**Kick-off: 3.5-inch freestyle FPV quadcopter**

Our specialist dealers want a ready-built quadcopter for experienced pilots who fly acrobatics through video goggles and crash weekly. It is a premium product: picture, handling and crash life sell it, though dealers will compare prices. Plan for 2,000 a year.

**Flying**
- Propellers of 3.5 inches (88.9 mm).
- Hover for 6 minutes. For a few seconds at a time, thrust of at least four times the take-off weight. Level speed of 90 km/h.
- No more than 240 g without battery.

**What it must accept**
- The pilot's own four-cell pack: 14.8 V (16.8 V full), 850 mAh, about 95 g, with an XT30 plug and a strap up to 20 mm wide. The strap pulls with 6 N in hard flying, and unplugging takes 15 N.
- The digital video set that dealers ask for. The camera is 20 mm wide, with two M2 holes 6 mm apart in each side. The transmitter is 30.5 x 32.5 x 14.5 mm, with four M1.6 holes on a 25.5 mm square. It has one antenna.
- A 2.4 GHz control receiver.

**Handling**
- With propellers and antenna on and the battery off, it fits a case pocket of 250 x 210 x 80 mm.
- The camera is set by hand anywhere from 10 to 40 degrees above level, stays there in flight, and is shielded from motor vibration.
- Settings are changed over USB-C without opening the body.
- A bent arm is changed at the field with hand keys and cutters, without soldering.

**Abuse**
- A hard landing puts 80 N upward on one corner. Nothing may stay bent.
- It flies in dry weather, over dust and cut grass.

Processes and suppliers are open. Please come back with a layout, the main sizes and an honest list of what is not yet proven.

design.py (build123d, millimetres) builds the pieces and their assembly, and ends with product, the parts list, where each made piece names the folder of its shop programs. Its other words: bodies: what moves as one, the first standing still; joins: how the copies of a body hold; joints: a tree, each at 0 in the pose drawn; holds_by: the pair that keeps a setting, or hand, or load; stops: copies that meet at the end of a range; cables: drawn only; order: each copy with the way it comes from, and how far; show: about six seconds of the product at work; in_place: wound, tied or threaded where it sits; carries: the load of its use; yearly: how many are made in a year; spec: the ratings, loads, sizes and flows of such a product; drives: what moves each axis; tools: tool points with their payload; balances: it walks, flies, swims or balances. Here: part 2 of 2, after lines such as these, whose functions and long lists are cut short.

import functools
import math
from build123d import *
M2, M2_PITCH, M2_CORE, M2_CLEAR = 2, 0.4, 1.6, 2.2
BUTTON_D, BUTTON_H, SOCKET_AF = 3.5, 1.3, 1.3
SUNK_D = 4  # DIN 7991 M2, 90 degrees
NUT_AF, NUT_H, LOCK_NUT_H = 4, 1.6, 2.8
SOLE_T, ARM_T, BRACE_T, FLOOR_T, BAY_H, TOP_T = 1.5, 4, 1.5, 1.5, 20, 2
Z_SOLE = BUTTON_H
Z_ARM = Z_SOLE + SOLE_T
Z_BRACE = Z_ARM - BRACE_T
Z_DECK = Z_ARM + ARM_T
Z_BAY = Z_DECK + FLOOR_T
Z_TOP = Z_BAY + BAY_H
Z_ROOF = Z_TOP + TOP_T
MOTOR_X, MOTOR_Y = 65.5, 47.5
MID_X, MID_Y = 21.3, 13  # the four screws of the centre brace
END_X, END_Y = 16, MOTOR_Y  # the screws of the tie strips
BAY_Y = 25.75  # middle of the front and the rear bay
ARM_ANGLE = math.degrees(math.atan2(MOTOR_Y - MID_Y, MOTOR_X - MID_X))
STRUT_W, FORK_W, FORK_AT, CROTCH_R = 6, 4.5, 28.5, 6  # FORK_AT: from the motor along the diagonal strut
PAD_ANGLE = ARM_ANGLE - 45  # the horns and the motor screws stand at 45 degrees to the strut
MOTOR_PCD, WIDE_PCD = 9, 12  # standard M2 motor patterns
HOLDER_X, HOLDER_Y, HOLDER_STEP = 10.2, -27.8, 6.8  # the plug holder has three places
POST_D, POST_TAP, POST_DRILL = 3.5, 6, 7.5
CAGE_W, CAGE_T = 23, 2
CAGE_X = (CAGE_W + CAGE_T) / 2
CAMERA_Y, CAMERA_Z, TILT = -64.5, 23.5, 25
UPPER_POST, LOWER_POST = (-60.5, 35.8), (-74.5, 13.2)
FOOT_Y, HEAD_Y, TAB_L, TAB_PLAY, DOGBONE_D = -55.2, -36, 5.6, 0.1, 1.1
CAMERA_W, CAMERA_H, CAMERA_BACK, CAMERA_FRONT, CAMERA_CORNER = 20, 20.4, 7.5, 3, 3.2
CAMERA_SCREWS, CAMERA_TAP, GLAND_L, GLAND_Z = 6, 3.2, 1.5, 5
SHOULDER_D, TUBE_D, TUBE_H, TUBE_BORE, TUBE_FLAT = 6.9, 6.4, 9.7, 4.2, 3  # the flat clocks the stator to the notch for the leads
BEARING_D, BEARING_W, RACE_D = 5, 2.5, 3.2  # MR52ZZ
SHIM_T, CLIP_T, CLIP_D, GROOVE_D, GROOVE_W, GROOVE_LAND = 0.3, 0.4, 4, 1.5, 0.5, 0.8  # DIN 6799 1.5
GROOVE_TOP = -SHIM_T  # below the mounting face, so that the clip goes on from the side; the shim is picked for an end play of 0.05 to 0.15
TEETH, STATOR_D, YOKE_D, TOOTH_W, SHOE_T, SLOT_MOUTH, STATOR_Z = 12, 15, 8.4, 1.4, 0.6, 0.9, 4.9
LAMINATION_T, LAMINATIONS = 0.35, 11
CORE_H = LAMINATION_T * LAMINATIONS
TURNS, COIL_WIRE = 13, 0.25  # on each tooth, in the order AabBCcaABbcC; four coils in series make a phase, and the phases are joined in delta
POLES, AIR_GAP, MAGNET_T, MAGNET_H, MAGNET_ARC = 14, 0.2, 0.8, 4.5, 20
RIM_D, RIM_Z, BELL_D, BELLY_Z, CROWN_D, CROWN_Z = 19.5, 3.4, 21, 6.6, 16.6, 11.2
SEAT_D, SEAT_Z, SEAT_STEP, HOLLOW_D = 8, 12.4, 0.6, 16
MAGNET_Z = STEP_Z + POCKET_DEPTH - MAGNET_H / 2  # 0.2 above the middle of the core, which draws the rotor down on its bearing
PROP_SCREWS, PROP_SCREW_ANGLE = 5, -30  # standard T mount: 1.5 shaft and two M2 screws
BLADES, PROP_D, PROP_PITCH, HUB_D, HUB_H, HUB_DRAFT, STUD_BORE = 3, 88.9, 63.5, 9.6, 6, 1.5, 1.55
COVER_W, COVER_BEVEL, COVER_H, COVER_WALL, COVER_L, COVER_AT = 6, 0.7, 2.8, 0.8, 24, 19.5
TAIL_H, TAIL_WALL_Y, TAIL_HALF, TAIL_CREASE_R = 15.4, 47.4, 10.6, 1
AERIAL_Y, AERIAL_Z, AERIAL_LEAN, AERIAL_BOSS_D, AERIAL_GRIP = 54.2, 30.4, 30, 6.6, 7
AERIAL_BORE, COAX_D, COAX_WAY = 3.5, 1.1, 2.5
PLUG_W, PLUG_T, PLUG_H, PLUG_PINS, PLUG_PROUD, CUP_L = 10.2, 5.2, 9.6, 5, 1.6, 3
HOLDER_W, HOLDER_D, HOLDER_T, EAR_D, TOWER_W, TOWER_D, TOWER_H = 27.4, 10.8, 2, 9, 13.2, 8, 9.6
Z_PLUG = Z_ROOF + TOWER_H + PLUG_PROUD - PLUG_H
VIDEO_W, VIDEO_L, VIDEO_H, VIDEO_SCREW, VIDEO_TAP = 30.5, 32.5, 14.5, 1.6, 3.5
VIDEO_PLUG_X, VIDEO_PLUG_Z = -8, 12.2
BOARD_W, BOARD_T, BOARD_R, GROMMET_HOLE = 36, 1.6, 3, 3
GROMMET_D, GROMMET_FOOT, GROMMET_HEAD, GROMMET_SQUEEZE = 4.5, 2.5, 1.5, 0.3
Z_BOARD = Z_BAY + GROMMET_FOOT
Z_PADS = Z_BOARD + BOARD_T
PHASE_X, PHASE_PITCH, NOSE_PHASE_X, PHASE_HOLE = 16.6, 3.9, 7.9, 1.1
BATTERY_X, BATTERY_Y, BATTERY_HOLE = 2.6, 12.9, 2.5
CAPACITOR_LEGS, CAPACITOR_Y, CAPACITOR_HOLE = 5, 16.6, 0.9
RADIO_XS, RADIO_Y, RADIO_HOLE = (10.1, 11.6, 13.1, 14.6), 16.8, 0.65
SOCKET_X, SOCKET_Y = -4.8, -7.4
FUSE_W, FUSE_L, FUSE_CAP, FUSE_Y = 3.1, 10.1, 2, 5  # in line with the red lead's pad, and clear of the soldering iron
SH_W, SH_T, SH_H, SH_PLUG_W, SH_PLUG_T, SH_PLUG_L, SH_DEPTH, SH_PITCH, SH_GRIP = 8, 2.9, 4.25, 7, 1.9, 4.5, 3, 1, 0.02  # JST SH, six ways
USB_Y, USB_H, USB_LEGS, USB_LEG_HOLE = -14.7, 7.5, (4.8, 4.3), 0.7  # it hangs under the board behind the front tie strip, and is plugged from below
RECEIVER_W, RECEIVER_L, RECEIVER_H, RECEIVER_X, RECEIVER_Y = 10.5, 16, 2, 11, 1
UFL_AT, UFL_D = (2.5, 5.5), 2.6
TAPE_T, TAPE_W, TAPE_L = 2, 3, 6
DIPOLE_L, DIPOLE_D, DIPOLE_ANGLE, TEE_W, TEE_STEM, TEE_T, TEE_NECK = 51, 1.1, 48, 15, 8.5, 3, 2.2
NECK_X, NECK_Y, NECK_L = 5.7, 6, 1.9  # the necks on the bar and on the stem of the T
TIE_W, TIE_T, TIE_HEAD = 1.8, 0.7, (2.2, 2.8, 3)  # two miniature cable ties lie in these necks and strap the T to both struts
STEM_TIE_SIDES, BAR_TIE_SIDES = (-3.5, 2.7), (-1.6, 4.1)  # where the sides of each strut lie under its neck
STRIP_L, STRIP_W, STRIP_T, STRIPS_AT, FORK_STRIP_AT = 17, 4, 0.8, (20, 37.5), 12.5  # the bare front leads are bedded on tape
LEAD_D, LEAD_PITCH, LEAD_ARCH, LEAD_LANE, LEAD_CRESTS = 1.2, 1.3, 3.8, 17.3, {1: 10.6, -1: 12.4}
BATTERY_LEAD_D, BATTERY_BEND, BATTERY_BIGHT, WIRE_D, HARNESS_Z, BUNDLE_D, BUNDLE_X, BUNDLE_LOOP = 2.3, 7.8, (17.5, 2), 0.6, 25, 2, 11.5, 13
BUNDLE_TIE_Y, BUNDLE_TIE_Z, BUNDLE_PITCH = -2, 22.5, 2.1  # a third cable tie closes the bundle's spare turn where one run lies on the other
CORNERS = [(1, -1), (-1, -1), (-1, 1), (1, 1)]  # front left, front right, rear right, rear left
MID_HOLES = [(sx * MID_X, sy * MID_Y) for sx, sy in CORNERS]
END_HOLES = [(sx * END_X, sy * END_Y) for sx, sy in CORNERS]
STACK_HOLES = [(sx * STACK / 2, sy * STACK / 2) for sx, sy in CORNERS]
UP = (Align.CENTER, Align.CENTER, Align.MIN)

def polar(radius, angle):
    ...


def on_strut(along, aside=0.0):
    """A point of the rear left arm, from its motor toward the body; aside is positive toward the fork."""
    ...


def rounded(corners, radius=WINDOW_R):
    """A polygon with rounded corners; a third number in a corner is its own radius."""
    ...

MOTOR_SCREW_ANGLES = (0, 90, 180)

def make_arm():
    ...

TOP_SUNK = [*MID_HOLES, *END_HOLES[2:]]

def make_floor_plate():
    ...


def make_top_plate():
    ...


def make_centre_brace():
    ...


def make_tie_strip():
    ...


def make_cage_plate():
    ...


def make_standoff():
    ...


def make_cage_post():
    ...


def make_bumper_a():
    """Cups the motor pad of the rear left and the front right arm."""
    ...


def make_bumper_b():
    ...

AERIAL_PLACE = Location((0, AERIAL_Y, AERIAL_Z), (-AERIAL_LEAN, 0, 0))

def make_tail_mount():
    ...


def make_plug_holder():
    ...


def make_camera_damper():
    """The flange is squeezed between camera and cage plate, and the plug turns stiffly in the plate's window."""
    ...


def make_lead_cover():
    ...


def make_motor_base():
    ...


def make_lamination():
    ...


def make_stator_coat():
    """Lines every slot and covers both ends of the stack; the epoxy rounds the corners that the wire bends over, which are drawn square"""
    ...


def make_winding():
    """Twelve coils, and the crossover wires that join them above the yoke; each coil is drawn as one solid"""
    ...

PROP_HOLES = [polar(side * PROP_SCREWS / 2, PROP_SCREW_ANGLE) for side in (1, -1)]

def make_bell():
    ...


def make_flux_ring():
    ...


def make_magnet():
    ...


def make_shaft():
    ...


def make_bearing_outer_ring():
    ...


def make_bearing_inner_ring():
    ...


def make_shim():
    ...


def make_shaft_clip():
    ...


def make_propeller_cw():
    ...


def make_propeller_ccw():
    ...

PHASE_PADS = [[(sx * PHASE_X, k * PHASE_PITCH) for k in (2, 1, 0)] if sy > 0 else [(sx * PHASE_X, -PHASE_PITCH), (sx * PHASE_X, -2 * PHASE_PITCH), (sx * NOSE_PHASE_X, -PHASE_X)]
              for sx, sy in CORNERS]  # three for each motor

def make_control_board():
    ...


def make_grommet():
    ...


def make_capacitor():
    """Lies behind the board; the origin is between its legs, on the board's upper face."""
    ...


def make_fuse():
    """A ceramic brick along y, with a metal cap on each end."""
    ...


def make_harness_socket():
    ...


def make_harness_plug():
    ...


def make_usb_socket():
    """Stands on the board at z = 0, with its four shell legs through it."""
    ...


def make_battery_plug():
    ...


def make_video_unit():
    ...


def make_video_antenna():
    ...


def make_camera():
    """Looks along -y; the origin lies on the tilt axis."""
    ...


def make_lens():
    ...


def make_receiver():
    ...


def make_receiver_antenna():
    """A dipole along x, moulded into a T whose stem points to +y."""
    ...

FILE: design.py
def pad(length, width, thickness):
    with BuildPart() as tape:
        Box(length, width, thickness, align=UP)
    return tape.part


def make_foam_tape():
    return pad(TAPE_L, TAPE_W, TAPE_T)


def make_lead_tape():
    return pad(STRIP_L, STRIP_W, STRIP_T)


def cable_tie(near, far):
    """Drawn tight round a neck of the T, which lies along y through the origin, and round the strut under it, whose sides are at x = near and far. Its head is at +x."""
    deck, neck = -TEE_T / 2 - TAPE_T, TEE_NECK / 2
    knee = deck + STRIP_T + LEAD_D / 2  # it also passes over the motor's leads
    with BuildPart() as tie:
        with BuildSketch(Plane.XZ):
            inside = rounded([(near, deck - ARM_T), (far, deck - ARM_T), (far, knee), (neck + 0.2, neck), (-neck - 0.2, neck), (near, knee)], 0)
            add(inside)
            offset(amount=TIE_T)
            add(inside, mode=Mode.SUBTRACT)
        extrude(amount=TIE_W / 2, both=True)
        with Locations((far + TIE_T / 2, 0, deck - ARM_T / 2)):
            Box(*TIE_HEAD, align=(Align.MIN, Align.CENTER, Align.CENTER))
    return tie.part


def make_stem_tie():
    return cable_tie(*STEM_TIE_SIDES)


def make_bar_tie():
    return cable_tie(*BAR_TIE_SIDES)


def make_bundle_tie():
    """Drawn tight round two runs of the camera's bundle, which lie along y, one on the other. Its head is at +x."""
    with BuildPart() as tie:
        with BuildSketch(Plane.XZ):
            SlotCenterToCenter(BUNDLE_PITCH, BUNDLE_PITCH + 2 * TIE_T, rotation=90)
            SlotCenterToCenter(BUNDLE_PITCH, BUNDLE_PITCH, rotation=90, mode=Mode.SUBTRACT)
        extrude(amount=TIE_W / 2, both=True)
        with Locations(((BUNDLE_PITCH + TIE_T) / 2, 0, 0)):
            Box(*TIE_HEAD, align=(Align.MIN, Align.CENTER, Align.CENTER))
    return tie.part


def button_screw(length, d=M2, head=BUTTON_D, height=BUTTON_H):
    with BuildPart() as screw:
        with BuildSketch(Plane.XZ):
            with BuildLine():
                Polyline((0.29 * head, height), (0, height), (0, -length), (d / 2 - 0.2, -length), (d / 2, 0.2 - length), (d / 2, 0), (head / 2, 0), (head / 2, 0.3))
                RadiusArc((head / 2, 0.3), (0.29 * head, height), -head / 2)
            make_face()
        revolve(axis=Axis.Z)
        with BuildSketch(Plane.XY.offset(height)):
            RegularPolygon(SOCKET_AF * d / M2 / 2, 6, major_radius=False)
        extrude(amount=-0.7 * height, mode=Mode.SUBTRACT)
    return screw.part


def sunk_screw(length):
    with BuildPart() as screw:
        with BuildSketch(Plane.XZ):
            Polygon((0, 0), (0, -length), (M2 / 2 - 0.2, -length), (M2 / 2, 0.2 - length), (M2 / 2, (M2 - SUNK_D) / 2), (SUNK_D / 2, 0), align=None)
        revolve(axis=Axis.Z)
        with BuildSketch():
            RegularPolygon(SOCKET_AF / 2, 6, major_radius=False)
        extrude(amount=-0.8, mode=Mode.SUBTRACT)
    return screw.part


def make_nut():
    with BuildPart() as nut:
        with BuildSketch():
            RegularPolygon(NUT_AF / 2, 6, major_radius=False)
            Circle(M2 / 2, mode=Mode.SUBTRACT)
        extrude(amount=NUT_H)
    return nut.part


def make_lock_nut():
    with BuildPart() as nut:
        add(make_nut())
        Cylinder(NUT_AF / 2 - 0.05, LOCK_NUT_H, align=UP)  # the collar with the nylon ring
        fillet(nut.edges().group_by(Axis.Z)[-1], 0.4)
        Hole(M2 / 2)
    return nut.part


# ---------------------------------------------------------------- places
OVER = Rot(180, 0, 0)
ARMS = [Pos(0, 0, Z_DECK) * Rot(180, 0, 0), Pos(0, 0, Z_ARM) * Rot(0, 0, 180), Pos(0, 0, Z_DECK) * Rot(0, 180, 0), Pos(0, 0, Z_ARM)]
HANDS = [sx * sy for sx, sy in CORNERS]  # 1: clockwise from above
MOTORS = [Pos(sx * MOTOR_X, sy * MOTOR_Y, Z_DECK) * Rot(0, 0, sx * sy * PAD_ANGLE + 90 - 90 * sx) for sx, sy in CORNERS]
PROP_ANGLES = [-33, 90, 268, 32]
PROPS = [Pos(sx * MOTOR_X, sy * MOTOR_Y, Z_DECK + SEAT_Z) * Rot(0, 0, angle) for (sx, sy), angle in zip(CORNERS, PROP_ANGLES)]
ROTORS = [prop * Pos(0, 0, -SEAT_Z) * Rot(0, 0, (hand - 1) * PROP_SCREW_ANGLE) for prop, hand in zip(PROPS, HANDS)]
BEARING_ZS = (0, TUBE_H - BEARING_W)
CAMERA = Pos(0, CAMERA_Y, CAMERA_Z) * Rot(-TILT, 0, 0)
SIDES = [Rot(0, 90, 0), Rot(0, -90, 0)]  # z outward to the left and to the right
BOARD = Pos(0, -BAY_Y, Z_BOARD)
BOARD_POSTS = [(x, y - BAY_Y) for x, y in STACK_HOLES]
FORK = Vector(on_strut(FORK_AT).X, -on_strut(FORK_AT).Y, Z_DECK)  # of the front left arm
FORK_WAY = (Vector(END_X, -END_Y, Z_DECK) - FORK).normalized()
TEE = Pos(FORK) * Pos(0, 0, TAPE_T + TEE_T / 2) * Rot(0, 0, DIPOLE_ANGLE)
STRIPS = [*(Pos(sx * on_strut(along).X, -on_strut(along).Y, Z_DECK) * Rot(0, 0, -sx * ARM_ANGLE) for sx, along in ((-1, STRIPS_AT[0]), (-1, STRIPS_AT[1]), (1, STRIPS_AT[0]))),
          Plane(FORK + FORK_WAY * FORK_STRIP_AT, FORK_WAY).location]

if __name__ == "__main__":
    arm, standoff, post, strip, cage, cover = make_arm(), make_standoff(), make_cage_post(), make_tie_strip(), make_cage_plate(), make_lead_cover()
    bumper_a, bumper_b, damper, grommet, tape, harness_plug = make_bumper_a(), make_bumper_b(), make_camera_damper(), make_grommet(), make_foam_tape(), make_harness_plug()
    base, lamination, winding, bell, flux_ring, magnet, shaft = make_motor_base(), make_lamination(), make_winding(), make_bell(), make_flux_ring(), make_magnet(), make_shaft()
    outer, inner, shim, clip, cw, ccw = make_bearing_outer_ring(), make_bearing_inner_ring(), make_shim(), make_shaft_clip(), make_propeller_cw(), make_propeller_ccw()
    screw_6, screw_8, screw_10, sunk_6, sunk_12, nut = button_screw(6), button_screw(8), button_screw(10), sunk_screw(6), sunk_screw(12), make_nut()
    video_screw, lock_nut, coat, lead_tape = button_screw(4, VIDEO_SCREW, 3, 1), make_lock_nut(), make_stator_coat(), make_lead_tape()
    assembly = Compound(children=[
        Pos(0, 0, Z_DECK) * make_floor_plate(),  # Floor plate-1
        *[place * arm for place in ARMS],  # Arm
        Pos(0, 0, Z_ARM) * OVER * make_centre_brace(),  # Centre brace-1
        *[Pos(0, y, Z_ARM) * OVER * strip for y in (-END_Y, END_Y)],  # Tie strip
        *[Pos(x, y, Z_BAY) * standoff for x, y in MID_HOLES + END_HOLES],  # Standoff
        *[Pos(x, y, Z_BRACE) * OVER * sunk_12 for x, y in MID_HOLES + END_HOLES],  # Arm screw
        Pos(0, 0, Z_TOP) * make_top_plate(),  # Top plate-1
        *[Pos(x, y, Z_ROOF) * sunk_6 for x, y in TOP_SUNK],  # Top screw
        *[Pos(x, y, Z_ROOF) * screw_6 for x, y in END_HOLES[:2]],  # Nose screw
        *[Plane.YZ.offset(x - CAGE_T / 2).location * cage for x in (CAGE_X, -CAGE_X)],  # Cage plate
        *[Pos(-CAGE_W / 2, y, z) * SIDES[0] * post for y, z in (UPPER_POST, LOWER_POST)],  # Cage post
        *[Pos(0, y, z) * side * Pos(0, 0, CAGE_W / 2 + CAGE_T) * screw_6 for side in SIDES for y, z in (UPPER_POST, LOWER_POST)],  # Cage screw
        CAMERA * make_camera(),  # Camera-1
        CAMERA * make_lens(),  # Lens-1
        *[CAMERA * side * Pos(0, 0, CAMERA_W / 2) * damper for side in SIDES],  # Camera damper
        *[CAMERA * side * Pos(x, 0, CAGE_W / 2 + CAGE_T) * screw_6 for side in SIDES for x in (CAMERA_SCREWS / 2, -CAMERA_SCREWS / 2)],  # Camera screw
        *[motor * Pos(0, 0, Z_SOLE - Z_DECK) * bumper_a for motor in MOTORS[1::2]],  # Bumper A
        *[motor * Pos(0, 0, Z_SOLE - Z_DECK) * bumper_b for motor in MOTORS[::2]],  # Bumper B
        *[motor * Pos(polar(MOTOR_PCD / 2, hand * angle)) * Pos(0, 0, Z_SOLE - Z_DECK) * OVER * screw_8 for motor, hand in zip(MOTORS, HANDS) for angle in MOTOR_SCREW_ANGLES],  # Motor screw
        *[motor * base for motor in MOTORS],  # Motor base
        *[motor * Pos(0, 0, STATOR_Z + k * LAMINATION_T) * lamination for motor in MOTORS for k in range(LAMINATIONS)],  # Stator lamination
        *[motor * Pos(0, 0, STATOR_Z) * coat for motor in MOTORS],  # Stator coat
        *[motor * Pos(0, 0, STATOR_Z + CORE_H / 2) * winding for motor in MOTORS],  # Stator winding
        *[motor * Pos(0, 0, z) * outer for motor in MOTORS for z in BEARING_ZS],  # Bearing outer ring
        *[rotor * Pos(0, 0, z) * inner for rotor in ROTORS for z in BEARING_ZS],  # Bearing inner ring
        *[rotor * bell for rotor in ROTORS],  # Rotor bell
        *[rotor * Pos(0, 0, RIM_Z) * flux_ring for rotor in ROTORS],  # Flux ring
        *[rotor * Rot(0, 0, k * 360 / POLES) * Pos(0, 0, MAGNET_Z) * magnet for rotor in ROTORS for k in range(POLES)],  # Rotor magnet
        *[rotor * shaft for rotor in ROTORS],  # Motor shaft
        *[rotor * Pos(0, 0, GROOVE_TOP) * shim for rotor in ROTORS],  # Shim
        *[rotor * Pos(0, 0, GROOVE_TOP - GROOVE_W) * clip for rotor in ROTORS],  # Shaft clip
        *[place * cw for place in PROPS[1::2]],  # Propeller CW
        *[place * ccw for place in PROPS[::2]],  # Propeller CCW
        *[rotor * Pos(hole) * Pos(0, 0, SEAT_Z + HUB_H) * screw_8 for rotor in ROTORS for hole in PROP_HOLES],  # Propeller screw
        *[Pos(sx * on_strut(COVER_AT).X, on_strut(COVER_AT).Y, Z_DECK) * Rot(0, 0, 270 - sx * (90 - ARM_ANGLE)) * cover for sx in (-1, 1)],  # Lead cover
        *[place * lead_tape for place in STRIPS],  # Lead tape
        BOARD * make_control_board(),  # Control board-1
        BOARD * Pos(0, USB_Y) * OVER * make_usb_socket(),  # USB socket-1
        *[Pos(x, y, Z_BAY) * grommet for x, y in BOARD_POSTS],  # Grommet
        *[Pos(x, y, Z_DECK) * OVER * screw_10 for x, y in BOARD_POSTS],  # Board screw
        *[Pos(x, y, Z_PADS + GROMMET_HEAD - GROMMET_SQUEEZE) * lock_nut for x, y in BOARD_POSTS],  # Board nut
        BOARD * Pos(0, CAPACITOR_Y, BOARD_T) * make_capacitor(),  # Capacitor-1
        BOARD * Pos(BATTERY_X, FUSE_Y, BOARD_T) * make_fuse(),  # Fuse-1
        BOARD * Pos(SOCKET_X, SOCKET_Y, BOARD_T) * make_harness_socket(),  # Harness socket-1
        BOARD * Pos(SOCKET_X, SOCKET_Y, BOARD_T + SH_H - SH_DEPTH) * harness_plug,  # Harness plug-1
        Pos(VIDEO_PLUG_X, BAY_Y - VIDEO_L / 2 + SH_DEPTH, Z_BAY + VIDEO_PLUG_Z) * Rot(90, 0, 0) * harness_plug,  # Harness plug-2
        Pos(0, BAY_Y, Z_BAY) * make_video_unit(),  # Video unit-1
        *[Pos(x, BAY_Y + y, Z_DECK) * OVER * video_screw for x, y in STACK_HOLES],  # Video screw
        Pos(0, 0, Z_TOP - TAIL_H) * make_tail_mount(),  # Tail mount-1
        AERIAL_PLACE * make_video_antenna(),  # Video antenna-1
        Pos(RECEIVER_X, RECEIVER_Y, Z_BAY + TAPE_T) * make_receiver(),  # Receiver-1
        *[Pos(RECEIVER_X, RECEIVER_Y + side * TAPE_W, Z_BAY) * tape for side in (1, -1)],  # Foam tape
        TEE * Pos(0, TEE_STEM - TAPE_L / 2 + 0.5, -TEE_T / 2 - TAPE_T) * Rot(0, 0, 90) * tape,  # Foam tape-3
        Pos(0, 0, Z_BAY) * Rot(0, 0, 90) * tape,  # Foam tape-4
        TEE * make_receiver_antenna(),  # Receiver antenna-1
        TEE * Pos(0, NECK_Y) * make_stem_tie(),  # Stem tie-1
        TEE * Pos(-NECK_X, 0) * Rot(0, 0, 90) * make_bar_tie(),  # Bar tie-1
        Pos(BUNDLE_X, BUNDLE_TIE_Y, BUNDLE_TIE_Z) * make_bundle_tie(),  # Bundle tie-1
        Pos(0, HOLDER_Y, Z_ROOF) * make_plug_holder(),  # Plug holder-1
        Pos(0, HOLDER_Y, Z_PLUG) * make_battery_plug(),  # Battery plug-1
        *[Pos(x, HOLDER_Y, Z_ROOF + HOLDER_T) * screw_6 for x in (HOLDER_X, -HOLDER_X)],  # Holder screw
        *[Pos(x, HOLDER_Y, Z_TOP - NUT_H) * nut for x in (HOLDER_X, -HOLDER_X)],  # Holder nut
    ])


def made(folder, material, finish, **more):
    return {"folder": folder, "material": material, "finish": finish, **more}


def bought(name, material, finish, grams, **more):
    return {"bought": name, "material": material, "finish": finish, "grams": grams, **more}


def thread(start, end, male=False, d=M2, pitch=M2_PITCH):
    return {"male": male, "d": d, "pitch": pitch, "from": list(start), "to": list(end)}


def button(length):
    return bought(f"hex socket button head screw M2x{length}, 10.9, with a nylon locking patch", "steel", "#a6a6a6 nickel", round(0.06 + 0.02 * length, 2), threads=[thread((0, 0, 0), (0, 0, -length), True)])


def sunk(length):
    return bought(f"hex socket countersunk screw DIN 7991 M2x{length}, 10.9, with a nylon locking patch", "steel", "#a6a6a6 nickel", round(0.04 + 0.02 * length, 2), threads=[thread((0, 0, -1), (0, 0, -length), True)])


def copies(name, count, of=0):
    """The names of count copies; of picks the set of one motor."""
    return [f"{name}-{of * count + k + 1}" for k in range(count)]


def put(names, way=(0, 0, 1), travel=30):
    return {"put": [names] if isinstance(names, str) else names, "from": list(way), "travel": travel}


DOWN = (0, 0, -1)
ROTOR_NAMES = ["front left", "front right", "rear right", "rear left"]
PROP_NAMES = ["Propeller CCW-1", "Propeller CW-1", "Propeller CCW-2", "Propeller CW-2"]
TIES = ["Stem tie-1", "Bar tie-1"]
BUMPER_NAMES = ["Bumper B-1", "Bumper A-1", "Bumper B-2", "Bumper A-2"]


def motor_joins(m):
    base, coat, bell, flux, shaft = (f"{name}-{m + 1}" for name in ("Motor base", "Stator coat", "Rotor bell", "Flux ring", "Motor shaft"))
    sheets = copies("Stator lamination", LAMINATIONS, m)
    return [*([upper, lower, "press"] for lower, upper in zip(sheets, sheets[1:])), [coat, sheets[-1], "glue"], [f"Stator winding-{m + 1}", coat, "tie"],
            *([sheet, base, "glue"] for sheet in sheets),  # the wound stack is bonded on the tube as one
            *([race, base, "press"] for race in copies("Bearing outer ring", 2, m)),
            [flux, bell, "glue"], *([pole, flux, "glue"] for pole in copies("Rotor magnet", POLES, m)),
            [shaft, bell, "press"], [f"Shaft clip-{m + 1}", shaft, "snap"]]  # the shaft goes in wet with retaining compound


def motor_steps(m):
    n, sheets = m + 1, copies("Stator lamination", LAMINATIONS, m)
    bearings = [list(pair) for pair in zip(copies("Bearing outer ring", 2, m), copies("Bearing inner ring", 2, m))]
    return [
        # The die presses each blank on the one before, so the stack leaves it as one clocked core; it is coated as a whole, then wound.
        {"group": f"stator {n}", "steps": [{"put": sheets[:1]}, *(put(sheet, travel=2) for sheet in sheets[1:]),
                                           {"put": [f"Stator coat-{n}"], "in_place": "poured"}, {"put": [f"Stator winding-{n}"], "in_place": "wound"}]},
        # Each magnet stands in its gap of the comb while the glue sets. The finished rotor is balanced to G6.3, 0.007 g mm, with putty under its spokes.
        {"group": f"rotor {n}", "steps": [{"put": [f"Rotor bell-{n}"]}, put(f"Flux ring-{n}", DOWN, 10), put(copies("Rotor magnet", POLES, m), DOWN, 10), put(f"Motor shaft-{n}", DOWN, 22)]},
        {"group": f"motor {n}", "steps": [{"put": [f"Motor base-{n}"]}, put(bearings[0], DOWN, 6), put(bearings[1], travel=6), put(f"@stator {n}", travel=8),
                                          put(f"@rotor {n}", travel=15), put(f"Shim-{n}", DOWN, 5), put(f"Shaft clip-{n}", -ROTORS[m].x_axis.direction, 10)]}]


def at(place, *point):
    return tuple((place * Pos(*point)).position)


def cable(d, finish, corners, start_on="frame"):
    """A cable that runs straight from corner to corner, and takes each corner in as wide a bend as there is room for, up to four diameters."""
    corners = [Vector(c) for c in corners]
    ways = [(b - a).normalized() for a, b in zip(corners, corners[1:])]
    reach = [0, *(math.tan(math.radians(a.get_angle(b)) / 2) for a, b in zip(ways, ways[1:])), 0]
    room = [0.98 * (b - a).length / (reach[k] + reach[k + 1]) for k, (a, b) in enumerate(zip(corners, corners[1:]))]
    points = [(corners[0], ways[0])]
    for k in range(1, len(ways)):
        leg = reach[k] * min(4 * d, room[k - 1], room[k])
        points += [(corners[k] - ways[k - 1] * leg, ways[k - 1]), (corners[k] + ways[k] * leg, ways[k])]
    points.append((corners[-1], ways[-1]))
    points = [points[0], *(p for p, after in zip(points[1:], points[2:]) if (after[0] - p[0]).length > 0.5), points[-1]]
    return {"d": d, "finish": finish, "through": [["frame" if k else start_on, list(p), list(way)] for k, (p, way) in enumerate(points)]}


def motor_lead(m, k):
    """From the winding along the strut, up beside the body, and down into its pad; lead 0 lies farthest from the fork. What is free of cover or tape is too short to reach a blade."""
    (sx, sy), aside = CORNERS[m], (k - 1) * LEAD_PITCH
    lying, (x, y) = Z_DECK + LEAD_D / 2 + (0.05 if sy > 0 else STRIP_T), PHASE_PADS[m][2 - k if sy > 0 else k]
    strut = lambda along, z=lying: (on_strut(along, aside).X, sy * on_strut(along, aside).Y, z)
    x, y, arch = abs(x), y - BAY_Y, Z_PADS + LEAD_ARCH
    if sy > 0:  # under the cover, then between the standoff and the video unit, and under the bight of the battery's lead
        lane, arch, crest = LEAD_LANE - aside, arch + (2 - k) * LEAD_PITCH / 2, LEAD_CRESTS[sx] + aside
        way = [strut(COVER_AT + COVER_L + 1.6), (lane + 9.5, MID_Y + 5.5 + aside, crest), (lane, MID_Y + 5 + aside, crest), (lane, 4, arch), (lane, y + 5, arch)]
    elif sx > 0:  # under the antenna onto the forward strut
        fork = Vector(strut(FORK_AT - 0.7 * aside))
        foot, arch = fork + FORK_WAY * (FORK_STRIP_AT + STRIP_L / 2 + 2.5 + aside), arch + (k == 0) * LEAD_PITCH
        way = [fork, foot, (foot.X - 3.5, foot.Y, arch)]
    else:  # past the standoff and forward along the board's edge
        lane = BOARD_W / 2 + 3 + aside
        way = [strut(STRIPS_AT[1] + STRIP_L / 2 + 0.5 - 0.4 * aside), (lane, -MID_Y - 7.5 - 3 * aside, Z_BAY + 2.2), (lane, y + 5, arch) if x == PHASE_X else (PHASE_X, y, arch)]
    corners = [strut(5.2, Z_DECK + STATOR_Z - 0.6), strut(8), *way, (x, y, arch), (x, y, Z_PADS)]
    return cable(LEAD_D, "black rubber", [(sx * c.X, c.Y, c.Z) for c in map(Vector, corners)])


def battery_lead(sx, finish):
    """A bight to the side of the bay gives the slack that lets the lid stand on edge beside it."""
    cup, foot = Vector(sx * PLUG_PINS / 2, HOLDER_Y, Z_PLUG - CUP_L), Vector(sx * BATTERY_X, BATTERY_Y - BAY_Y, Z_PADS)
    (side, spread), z = BATTERY_BIGHT, Z_PADS + BATTERY_BEND
    return cable(BATTERY_LEAD_D, finish, [cup, (cup.X, cup.Y, z), (sx * side, cup.Y - spread, z), (sx * side, foot.Y + spread, z), (foot.X, foot.Y, z), foot])


def harness_wire(k, colour):
    foot, video = Vector(SOCKET_X, SOCKET_Y - BAY_Y, Z_PADS), Vector(VIDEO_PLUG_X, VIDEO_FRONT + SH_DEPTH, Z_BAY + VIDEO_PLUG_Z)
    corners = [foot, foot + (0, 0, SH_H - SH_DEPTH + SH_PLUG_L + 1.5), (video.X, foot.Y, HARNESS_Z), (video.X, -MID_Y, HARNESS_Z), video - (0, 2 * SH_PLUG_L, 0), video]
    return cable(WIRE_D, f"{colour} plastic", [Vector(c) + ((k - 2.5) * SH_PITCH, 0, 0) for c in corners])


def radio_wire(x, colour):
    far, arch = RECEIVER_Y - RECEIVER_L / 2 + 3, Z_PADS + 2.5
    return cable(WIRE_D, f"{colour} plastic", [(x, RADIO_Y - BAY_Y, Z_PADS), (x, RADIO_Y - BAY_Y, arch), (x - 1.4, far, arch), (x - 1.4, far, Z_BAY + TAPE_T + RECEIVER_H)])


def camera_bundle():
    """One spare turn is tied in the waist; what is left free follows the tilt, and is too short to reach a blade. With the tie cut, the cage comes out while it is plugged in."""
    far, near, inner, z = BUNDLE_TIE_Y + BUNDLE_LOOP / 2, BUNDLE_TIE_Y - BUNDLE_LOOP / 2, BUNDLE_X - BUNDLE_LOOP, HARNESS_Z - 0.5
    upper, lower = BUNDLE_TIE_Z + BUNDLE_PITCH / 2, BUNDLE_TIE_Z - BUNDLE_PITCH / 2
    return cable(BUNDLE_D, "black rubber", [at(CAMERA, 0, CAMERA_BACK + GLAND_L, GLAND_Z), at(CAMERA, 0, CAMERA_BACK + 10, GLAND_Z), (8, HEAD_Y, z - 2), (BUNDLE_X, -20, z),
                                            (BUNDLE_X, far, upper - 0.35), (inner, far, upper - 0.6), (inner, near, lower + 0.8), (BUNDLE_X, near, lower + 0.25), (BUNDLE_X, VIDEO_FRONT, z - 3.5)], "camera")


VIDEO_FRONT, VIDEO_BACK = BAY_Y - VIDEO_L / 2, BAY_Y + VIDEO_L / 2
AERIAL_BEND = Vector(at(AERIAL_PLACE, 0, 0, -18))
UFL = Vector(RECEIVER_X + UFL_AT[0], RECEIVER_Y + UFL_AT[1] - UFL_D / 2, Z_BAY + TAPE_T + RECEIVER_H + 1)

# an arm gives 62 N/mm at its motor, rings at 320 Hz, above the hover's 220, and bears 185 N before it bends
PLATE, PLATE_FINISH = "aluminium 7075-T6", "#3a3a3c anodised"
TPU = "#38383a plastic"
ANODISED = "#2c2c2e anodised"
BEARING = "ball bearing MR52ZZ, 2 x 5 x 2.5"
CABLE_TIE = "miniature nylon cable tie 1.8 x 71, 80 N"
O3_CAMERA = "DJI O3 camera module, 155 degrees"

product = {
    "name": "AOS 3.5 EVO FPV quadcopter",
    "yearly": 2000,
    "pieces": {
        "Floor plate": made("floor_plate", PLATE, PLATE_FINISH),
        "Arm": made("arm", PLATE, PLATE_FINISH),
        "Centre brace": made("centre_brace", PLATE, PLATE_FINISH),
        "Tie strip": made("tie_strip", PLATE, PLATE_FINISH),
        "Top plate": made("top_plate", PLATE, PLATE_FINISH),
        "Cage plate": made("cage_plate", PLATE, PLATE_FINISH),
        "Standoff": made("standoff", "aluminium 6061-T6", ANODISED, threads=[thread((0, 0, 0), (0, 0, POST_TAP)), thread((0, 0, BAY_H), (0, 0, BAY_H - POST_TAP))]),
        "Cage post": made("cage_post", "aluminium 6061-T6", ANODISED, threads=[thread((0, 0, 0), (0, 0, POST_TAP)), thread((0, 0, CAGE_W), (0, 0, CAGE_W - POST_TAP))]),
        "Bumper A": made("bumper_a", "TPU", TPU),
        "Bumper B": made("bumper_b", "TPU", TPU),
        "Tail mount": made("tail_mount", "TPU", TPU),
        "Plug holder": made("plug_holder", "TPU", TPU),
        "Camera damper": made("camera_damper", "silicone", "#55555a rubber"),
        "Lead cover": made("lead_cover", "PC", "#404042 plastic"),
        "Motor base": made("motor_base", "aluminium 7075-T6", "#4a4a4c anodised"),
        "Stator lamination": made("stator_lamination", "electrical steel M270-35A", "#505052 steel"),
        "Rotor bell": made("rotor_bell", "aluminium 7075-T6", "#4a4a4c anodised"),
        "Flux ring": made("flux_ring", "mild steel S235", "nickel"),
        "Motor shaft": made("motor_shaft", "stainless steel 420", "stainless steel"),
        "Propeller CW": made("propeller_cw", "PC", "#8e8e90 plastic"),
        "Propeller CCW": made("propeller_ccw", "PC", "#8e8e90 plastic"),
        "Control board": made("control_board", "FR4", "green"),
        "Stator coat": bought("insulating epoxy resin, class F, 0.15 thick, fused on the stack from powder", "epoxy resin", "#24421f plastic", 0.15),
        "Stator winding": bought(f"enamelled copper wire {COIL_WIRE}, {TURNS} turns a tooth, wound in delta as the three phases of a brushless motor 1504, 3100 KV, 16.8 V 12 A", "copper", "copper", 1.6),
        "Rotor magnet": bought("arc magnet N52SH, 4.5 x 3 x 0.8", "neodymium", "nickel", 0.08),
        "Bearing outer ring": bought(BEARING, "bearing steel", "steel", 0.13),
        "Bearing inner ring": bought(BEARING, "bearing steel", "steel", 0.07),
        "Shim": bought("shim washer 2 x 3 x 0.3, picked from 0.2 to 0.4 in steps of 0.05", "brass", "brass", 0.01),
        "Shaft clip": {"bought": "DIN6799 1.5", "finish": "blackened steel"},
        "Arm screw": sunk(12),
        "Top screw": sunk(6),
        "Nose screw": button(6),
        "Cage screw": button(6),
        "Camera screw": button(6),
        "Holder screw": button(6),
        "Motor screw": button(8),
        "Propeller screw": button(8),
        "Board screw": button(10),
        "Video screw": bought("hex socket button head screw M1.6x4, with a nylon locking patch", "steel", "#a6a6a6 nickel", 0.08, threads=[thread((0, 0, 0), (0, 0, -4), True, VIDEO_SCREW, 0.35)]),
        "Board nut": bought("nylon-insert lock nut M2, 4 across flats, 2.8 high", "steel", "zinc steel", 0.18, threads=[thread((0, 0, 0), (0, 0, LOCK_NUT_H))]),
        "Holder nut": {"bought": "ISO4032 M2"},
        "Grommet": bought("M2 soft-mount grommet for a 3 mm hole", "silicone", "black rubber", 0.06),
        "Foam tape": bought("double-sided foam tape pad 6 x 3 x 2", "foam", "black rubber", 0.02),
        "Lead tape": bought("double-sided foam tape with silicone adhesive, 17 x 4 x 0.8", "foam", "black rubber", 0.03),
        "Stem tie": bought(f"{CABLE_TIE}, closed round the diagonal strut", "PA6", "#28282a plastic", 0.06, flexible=True),
        "Bar tie": bought(f"{CABLE_TIE}, closed round the forward strut", "PA6", "#28282a plastic", 0.06, flexible=True),
        "Bundle tie": bought(f"{CABLE_TIE}, closed round the spare turn of the camera's bundle", "PA6", "#28282a plastic", 0.04),
        "Camera": bought(O3_CAMERA, "magnesium alloy and plastic", "#303032 plastic", 7.3,
                         threads=[thread((sx * CAMERA_W / 2, 0, z), (sx * (CAMERA_W / 2 - CAMERA_TAP), 0, z)) for sx in (1, -1) for z in (CAMERA_SCREWS / 2, -CAMERA_SCREWS / 2)]),
        "Lens": bought(O3_CAMERA, "glass", "#45454a plastic", 1),
        "Video unit": bought("DJI O3 air unit, video transmitter 7.4 to 26.4 V, 10 W", "aluminium", "#3c3c3e anodised", 28.1,
                             threads=[thread((x, y, 0), (x, y, VIDEO_TAP), False, VIDEO_SCREW, 0.35) for x, y in STACK_HOLES]),
        "Video antenna": bought("DJI O3 antenna, 5.8 GHz", "plastic", "#38383a plastic", 3),
        "Receiver": bought("ExpressLRS 2.4 GHz nano receiver, 5 V 0.1 A, sleeved", "FR4", "black plastic", 0.9),
        "Receiver antenna": bought("T dipole antenna, 2.4 GHz, U.FL", "plastic", "#28282a plastic", 0.8),
        "Battery plug": bought("XT30U-M battery connector, 15 A, 30 A peak", "PA6 and brass", "#28282a plastic", 1),
        "Capacitor": bought("low-ESR electrolytic capacitor 330 uF 35 V, 10 x 12.5", "aluminium", "black plastic", 1.7),
        "USB socket": bought("USB Type-C connector socket GT-USB-7051, upright, 16 pins, 5 V 3 A", "stainless steel and LCP", "stainless steel", 0.6),
        "Fuse": bought("surface-mount fuse 30 A, for 32 V DC or more, 10.1 x 3.1 x 3.1", "ceramic", "white plastic", 0.3),
        "Harness socket": bought("JST SH connector socket BM06B-SRSS-TB, 6 ways, 1 A", "PA6 and brass", "white plastic", 0.15),
        "Harness plug": bought("JST SH connector plug SHR-06V with crimp terminals, 6 ways, 1 A", "PBT and brass", "white plastic", 0.1),
    },
    "bodies": {
        "frame": ["Floor plate-1"],
        **{f"{name} rotor": [f"Rotor bell-{m + 1}", f"Flux ring-{m + 1}", f"Motor shaft-{m + 1}", f"Shaft clip-{m + 1}", PROP_NAMES[m], *copies("Rotor magnet", POLES, m),
                             f"Shim-{m + 1}", *copies("Bearing inner ring", 2, m), *copies("Propeller screw", 2, m)] for m, name in enumerate(ROTOR_NAMES)},
        "camera": ["Camera-1", "Lens-1", *copies("Camera damper", 2), *copies("Camera screw", 4)],
    },
    "joins": [
        *(join for m in range(4) for join in motor_joins(m)),
        ["Lead cover-1", "Arm-3", "glue"], ["Lead cover-2", "Arm-4", "glue"],
        ["Capacitor-1", "Control board-1", "solder"], ["Harness socket-1", "Control board-1", "solder"], ["USB socket-1", "Control board-1", "solder"],
        ["Fuse-1", "Control board-1", "solder"],
        ["Harness plug-1", "Harness socket-1", "press"], ["Harness plug-2", "Video unit-1", "press"],  # held by their contacts and friction ribs, and pulled by hand
        # the tape sticks by itself
        *([pad, other, "glue"] for pad in copies("Foam tape", 2) for other in ("Floor plate-1", "Receiver-1")),
        ["Foam tape-3", "Arm-1", "glue"], ["Receiver antenna-1", "Foam tape-3", "glue"], ["Foam tape-4", "Floor plate-1", "glue"], ["Capacitor-1", "Foam tape-4", "glue"],
        *([strip, arm, "glue"] for strip, arm in zip(copies("Lead tape", 4), ("Arm-2", "Arm-2", "Arm-1", "Arm-1"))),
        *([tie, held, "tie"] for tie in TIES for held in ("Arm-1", "Receiver antenna-1")),
        ["Tail mount-1", "Standoff-7", "press"], ["Tail mount-1", "Standoff-8", "press"], ["Video antenna-1", "Tail mount-1", "press"], ["Battery plug-1", "Plug holder-1", "snap"],
    ],
    "joints": [
        *({"name": name, "type": "hinge", "on": "frame", "moves": f"{name} rotor", "at": at(MOTORS[m], 0, 0, STATOR_Z), "axis": [0, 0, 1]} for m, name in enumerate(ROTOR_NAMES)),
        {"name": "camera tilt", "type": "hinge", "on": "frame", "moves": "camera", "at": [0, CAMERA_Y, CAMERA_Z], "axis": [-1, 0, 0], "range": [-19, 22],
         "holds_by": ["Camera damper-1", "Cage plate-1"]},  # 6 to 47 degrees above level; the other damper grips alike
    ],
    "stops": [{"joint": "camera tilt", "at": 22, "between": ["Camera-1", "Cage post-1"]}, {"joint": "camera tilt", "at": -19, "between": ["Camera-1", "Cage post-2"]}],
    # 3100 rpm/V gives 3.1 mN m per ampere: 6 A steadily and 12 A at most; at 14.8 V, 45,900 rpm free and about 36,000 with the propeller, which then lifts 5 N for about 35 mN m and 11 A
    "drives": [{"joint": name, "by": [f"Stator winding-{m + 1}", f"Flux ring-{m + 1}"], "rated": 0.018, "peak": 0.037, "speed": 275400, "brake": False} for m, name in enumerate(ROTOR_NAMES)],
    # The pilot's battery goes on with its own strap and pad. The strap, up to 20 wide, runs under the lid at the waist, between the four middle standoffs.
    "tools": [{"on": "Top plate-1", "at": [0, 12, Z_ROOF], "payload_kg": 0.095}],
    "carries": [{"on": ["Top plate-1"], "newtons": 6}],  # that battery in a full-throttle pull of 6 g
    "balances": True,
    # Rails: VBAT, 14.8 V (16.8 V full), from the pilot's 4S battery through the XT30 plug and two 18 AWG leads: about 4 A in a hover, and it would be 48 A
    # at full throttle if the board did not hold it to the plug's 30 A for up to 5 s at a time, and to 15 A otherwise; +5 V, 1 A, from the step-down converter U3; +4.5 V, 0.15 A, from that through the diode D3
    #   or from the USB socket J3 through D2, so that USB feeds neither the converter nor VBAT; +3.3 V, 0.15 A, from the +4.5 V through the regulator U4.
    #   The 30 A fuse F1 lies between the red lead's pad and all the rest of VBAT, and pulling the plug cuts everything.
    #   The radio's arming switch stops the motors, and so does the loss of its signal for half a second; they stay off until the switch has been set back.
    # Motors 1 to 4 (front left, front right, rear right, rear left): processors U11 to U41, gate drivers U12 to U42 and six transistors each, on VBAT;
    #   three thin-walled 24 AWG leads each to J11 to J41, 12 A at most. The rotor's angle is read from the back EMF on the same leads.
    # Video unit: VBAT, 0.6 A, and its serial lines through the six-wire harness on J2; it feeds and reads the camera through the coaxial bundle, and the antenna through a coaxial lead.
    # Receiver: +5 V, 0.1 A, and its serial lines through four wires on J4; a coaxial lead to the T antenna.
    # On the board: inertial sensor U2 (+3.3 V, SPI), battery voltage divider R3 and R4, current shunts R5 and R6 with amplifier U5.
    # Set-up: the USB-C plug goes in from below, through the floor's front window, and the TVS array U6 guards its data lines; the boot button SW1 faces out of the open right side of the bay.
    "cables": [
        battery_lead(1, "red plastic"), battery_lead(-1, "black rubber"),
        *(motor_lead(m, k) for m in range(4) for k in range(3)),
        *(harness_wire(k, colour) for k, colour in enumerate(("red", "black", "white", "grey", "brown", "yellow"))),
        *(radio_wire(x, colour) for x, colour in zip(RADIO_XS, ("red", "black", "white", "yellow"))),
        camera_bundle(),
        cable(COAX_D, "black rubber", [(0, VIDEO_BACK, AERIAL_BEND.Z), AERIAL_BEND, at(AERIAL_PLACE, 0, 0, -AERIAL_GRIP)]),
        cable(COAX_D, "black rubber", [at(TEE, 0, TEE_STEM, 0), at(TEE, 0, TEE_STEM + 10.5, -1.1), (LEAD_LANE, -LEAD_LANE, Z_BAY + 0.8), (LEAD_LANE, -6, Z_BAY + 0.8),
                                       (LEAD_LANE, -2, UFL.Z), UFL - (0, 2.5, 0), UFL]),
    ],
    "order": [
        *(step for m in range(4) for step in motor_steps(m)),
        {"group": "board", "steps": [{"put": ["Control board-1"]}, put("USB socket-1", DOWN, 4), put("Harness socket-1", travel=6), put("Fuse-1", travel=6), put("Capacitor-1", travel=10), put(copies("Grommet", 4), DOWN, 8)]},
        {"group": "cage", "steps": [{"put": ["Camera-1", "Lens-1"]}, put("Camera damper-1", (1, 0, 0), 8), put("Camera damper-2", (-1, 0, 0), 8),
                                    put(copies("Camera screw", 2), (1, 0, 0), 10), put(copies("Camera screw", 2, 1), (-1, 0, 0), 10),
                                    put("Cage plate-1", (1, 0, 0), 10), put(copies("Cage post", 2), (-1, 0, 0), 30), put(copies("Cage screw", 2), (1, 0, 0), 10),
                                    put("Cage plate-2", (-1, 0, 0), 10), put(copies("Cage screw", 2, 1), (-1, 0, 0), 10)]},
        {"group": "lid", "steps": [{"put": ["Top plate-1"]}, put("Plug holder-1", travel=5), put(copies("Holder screw", 2), travel=15), put(copies("Holder nut", 2), DOWN, 5),
                                   put("Battery plug-1", travel=15)]},
        {"put": ["Floor plate-1"]},
        put("Video unit-1"), put(copies("Video screw", 4), DOWN, 8),
        put([*copies("Foam tape", 2), "Foam tape-4"]), put("Receiver-1"),
        put(copies("Board screw", 4), DOWN, 14), put("@board"), put(copies("Board nut", 4)), put("Harness plug-1"), put("Harness plug-2", (0, -1, 0), 8),
        put(copies("Arm", 4), DOWN, 10), put(["Centre brace-1", *copies("Tie strip", 2)], DOWN, 10), put(copies("Arm screw", 8), DOWN, 16), put(copies("Standoff", 8)),
        put(BUMPER_NAMES, DOWN, 10), put(copies("Lead tape", 4)), *(put(f"@motor {m + 1}") for m in range(4)), put(copies("Motor screw", 12), DOWN, 12),
        put(copies("Lead cover", 2)), put("Foam tape-3"), put("Receiver antenna-1"), *({"put": [tie], "in_place": "tied"} for tie in TIES),
        put("Tail mount-1"), put("Video antenna-1", AERIAL_PLACE.z_axis.direction, 20),
        put("@cage"), {"put": ["Bundle tie-1"], "in_place": "tied"},
        # The battery leads come with the lid. It stands on edge beside the open bay while they are soldered from above, and again for service.
        put("@lid"), put([*copies("Top screw", 6), *copies("Nose screw", 2)]),
        put(PROP_NAMES, travel=10), put(copies("Propeller screw", 8), travel=12),
    ],
    "show": [
        {"move": {"camera tilt": -15}, "seconds": 0.8},
        {"move": {"camera tilt": 15}, "seconds": 1},
        {"move": {name: -360 * hand for name, hand in zip(ROTOR_NAMES, HANDS)}, "seconds": 1.2},
        {"move": {name: -3600 * hand for name, hand in zip(ROTOR_NAMES, HANDS)}, "seconds": 3, "steady": True},
    ],
    "spec": {"grams": 185.5, "volts": 14.8, "run_hours": 0.1,
             "loads": [{"on": "Rotor bell-4", "newtons": 5, "way": [0, 0, 1], "at": at(MOTORS[3], 0, 0, SEAT_Z)},  # full thrust, alike on all four arms
                       {"on": "Arm-4", "newtons": 80, "way": [0, 0, 1], "at": at(MOTORS[3], 0, 0, -ARM_T)},  # a hard landing on one corner, 30 g
                       {"on": "Top plate-1", "newtons": 6, "way": [0, 0, 1], "at": [0, 0, Z_TOP]},  # the pull of the battery's strap
                       {"on": "Battery plug-1", "newtons": 15, "way": [0, 0, 1], "at": [0, HOLDER_Y, Z_PLUG + PLUG_H]}]},  # unplugging the battery
}
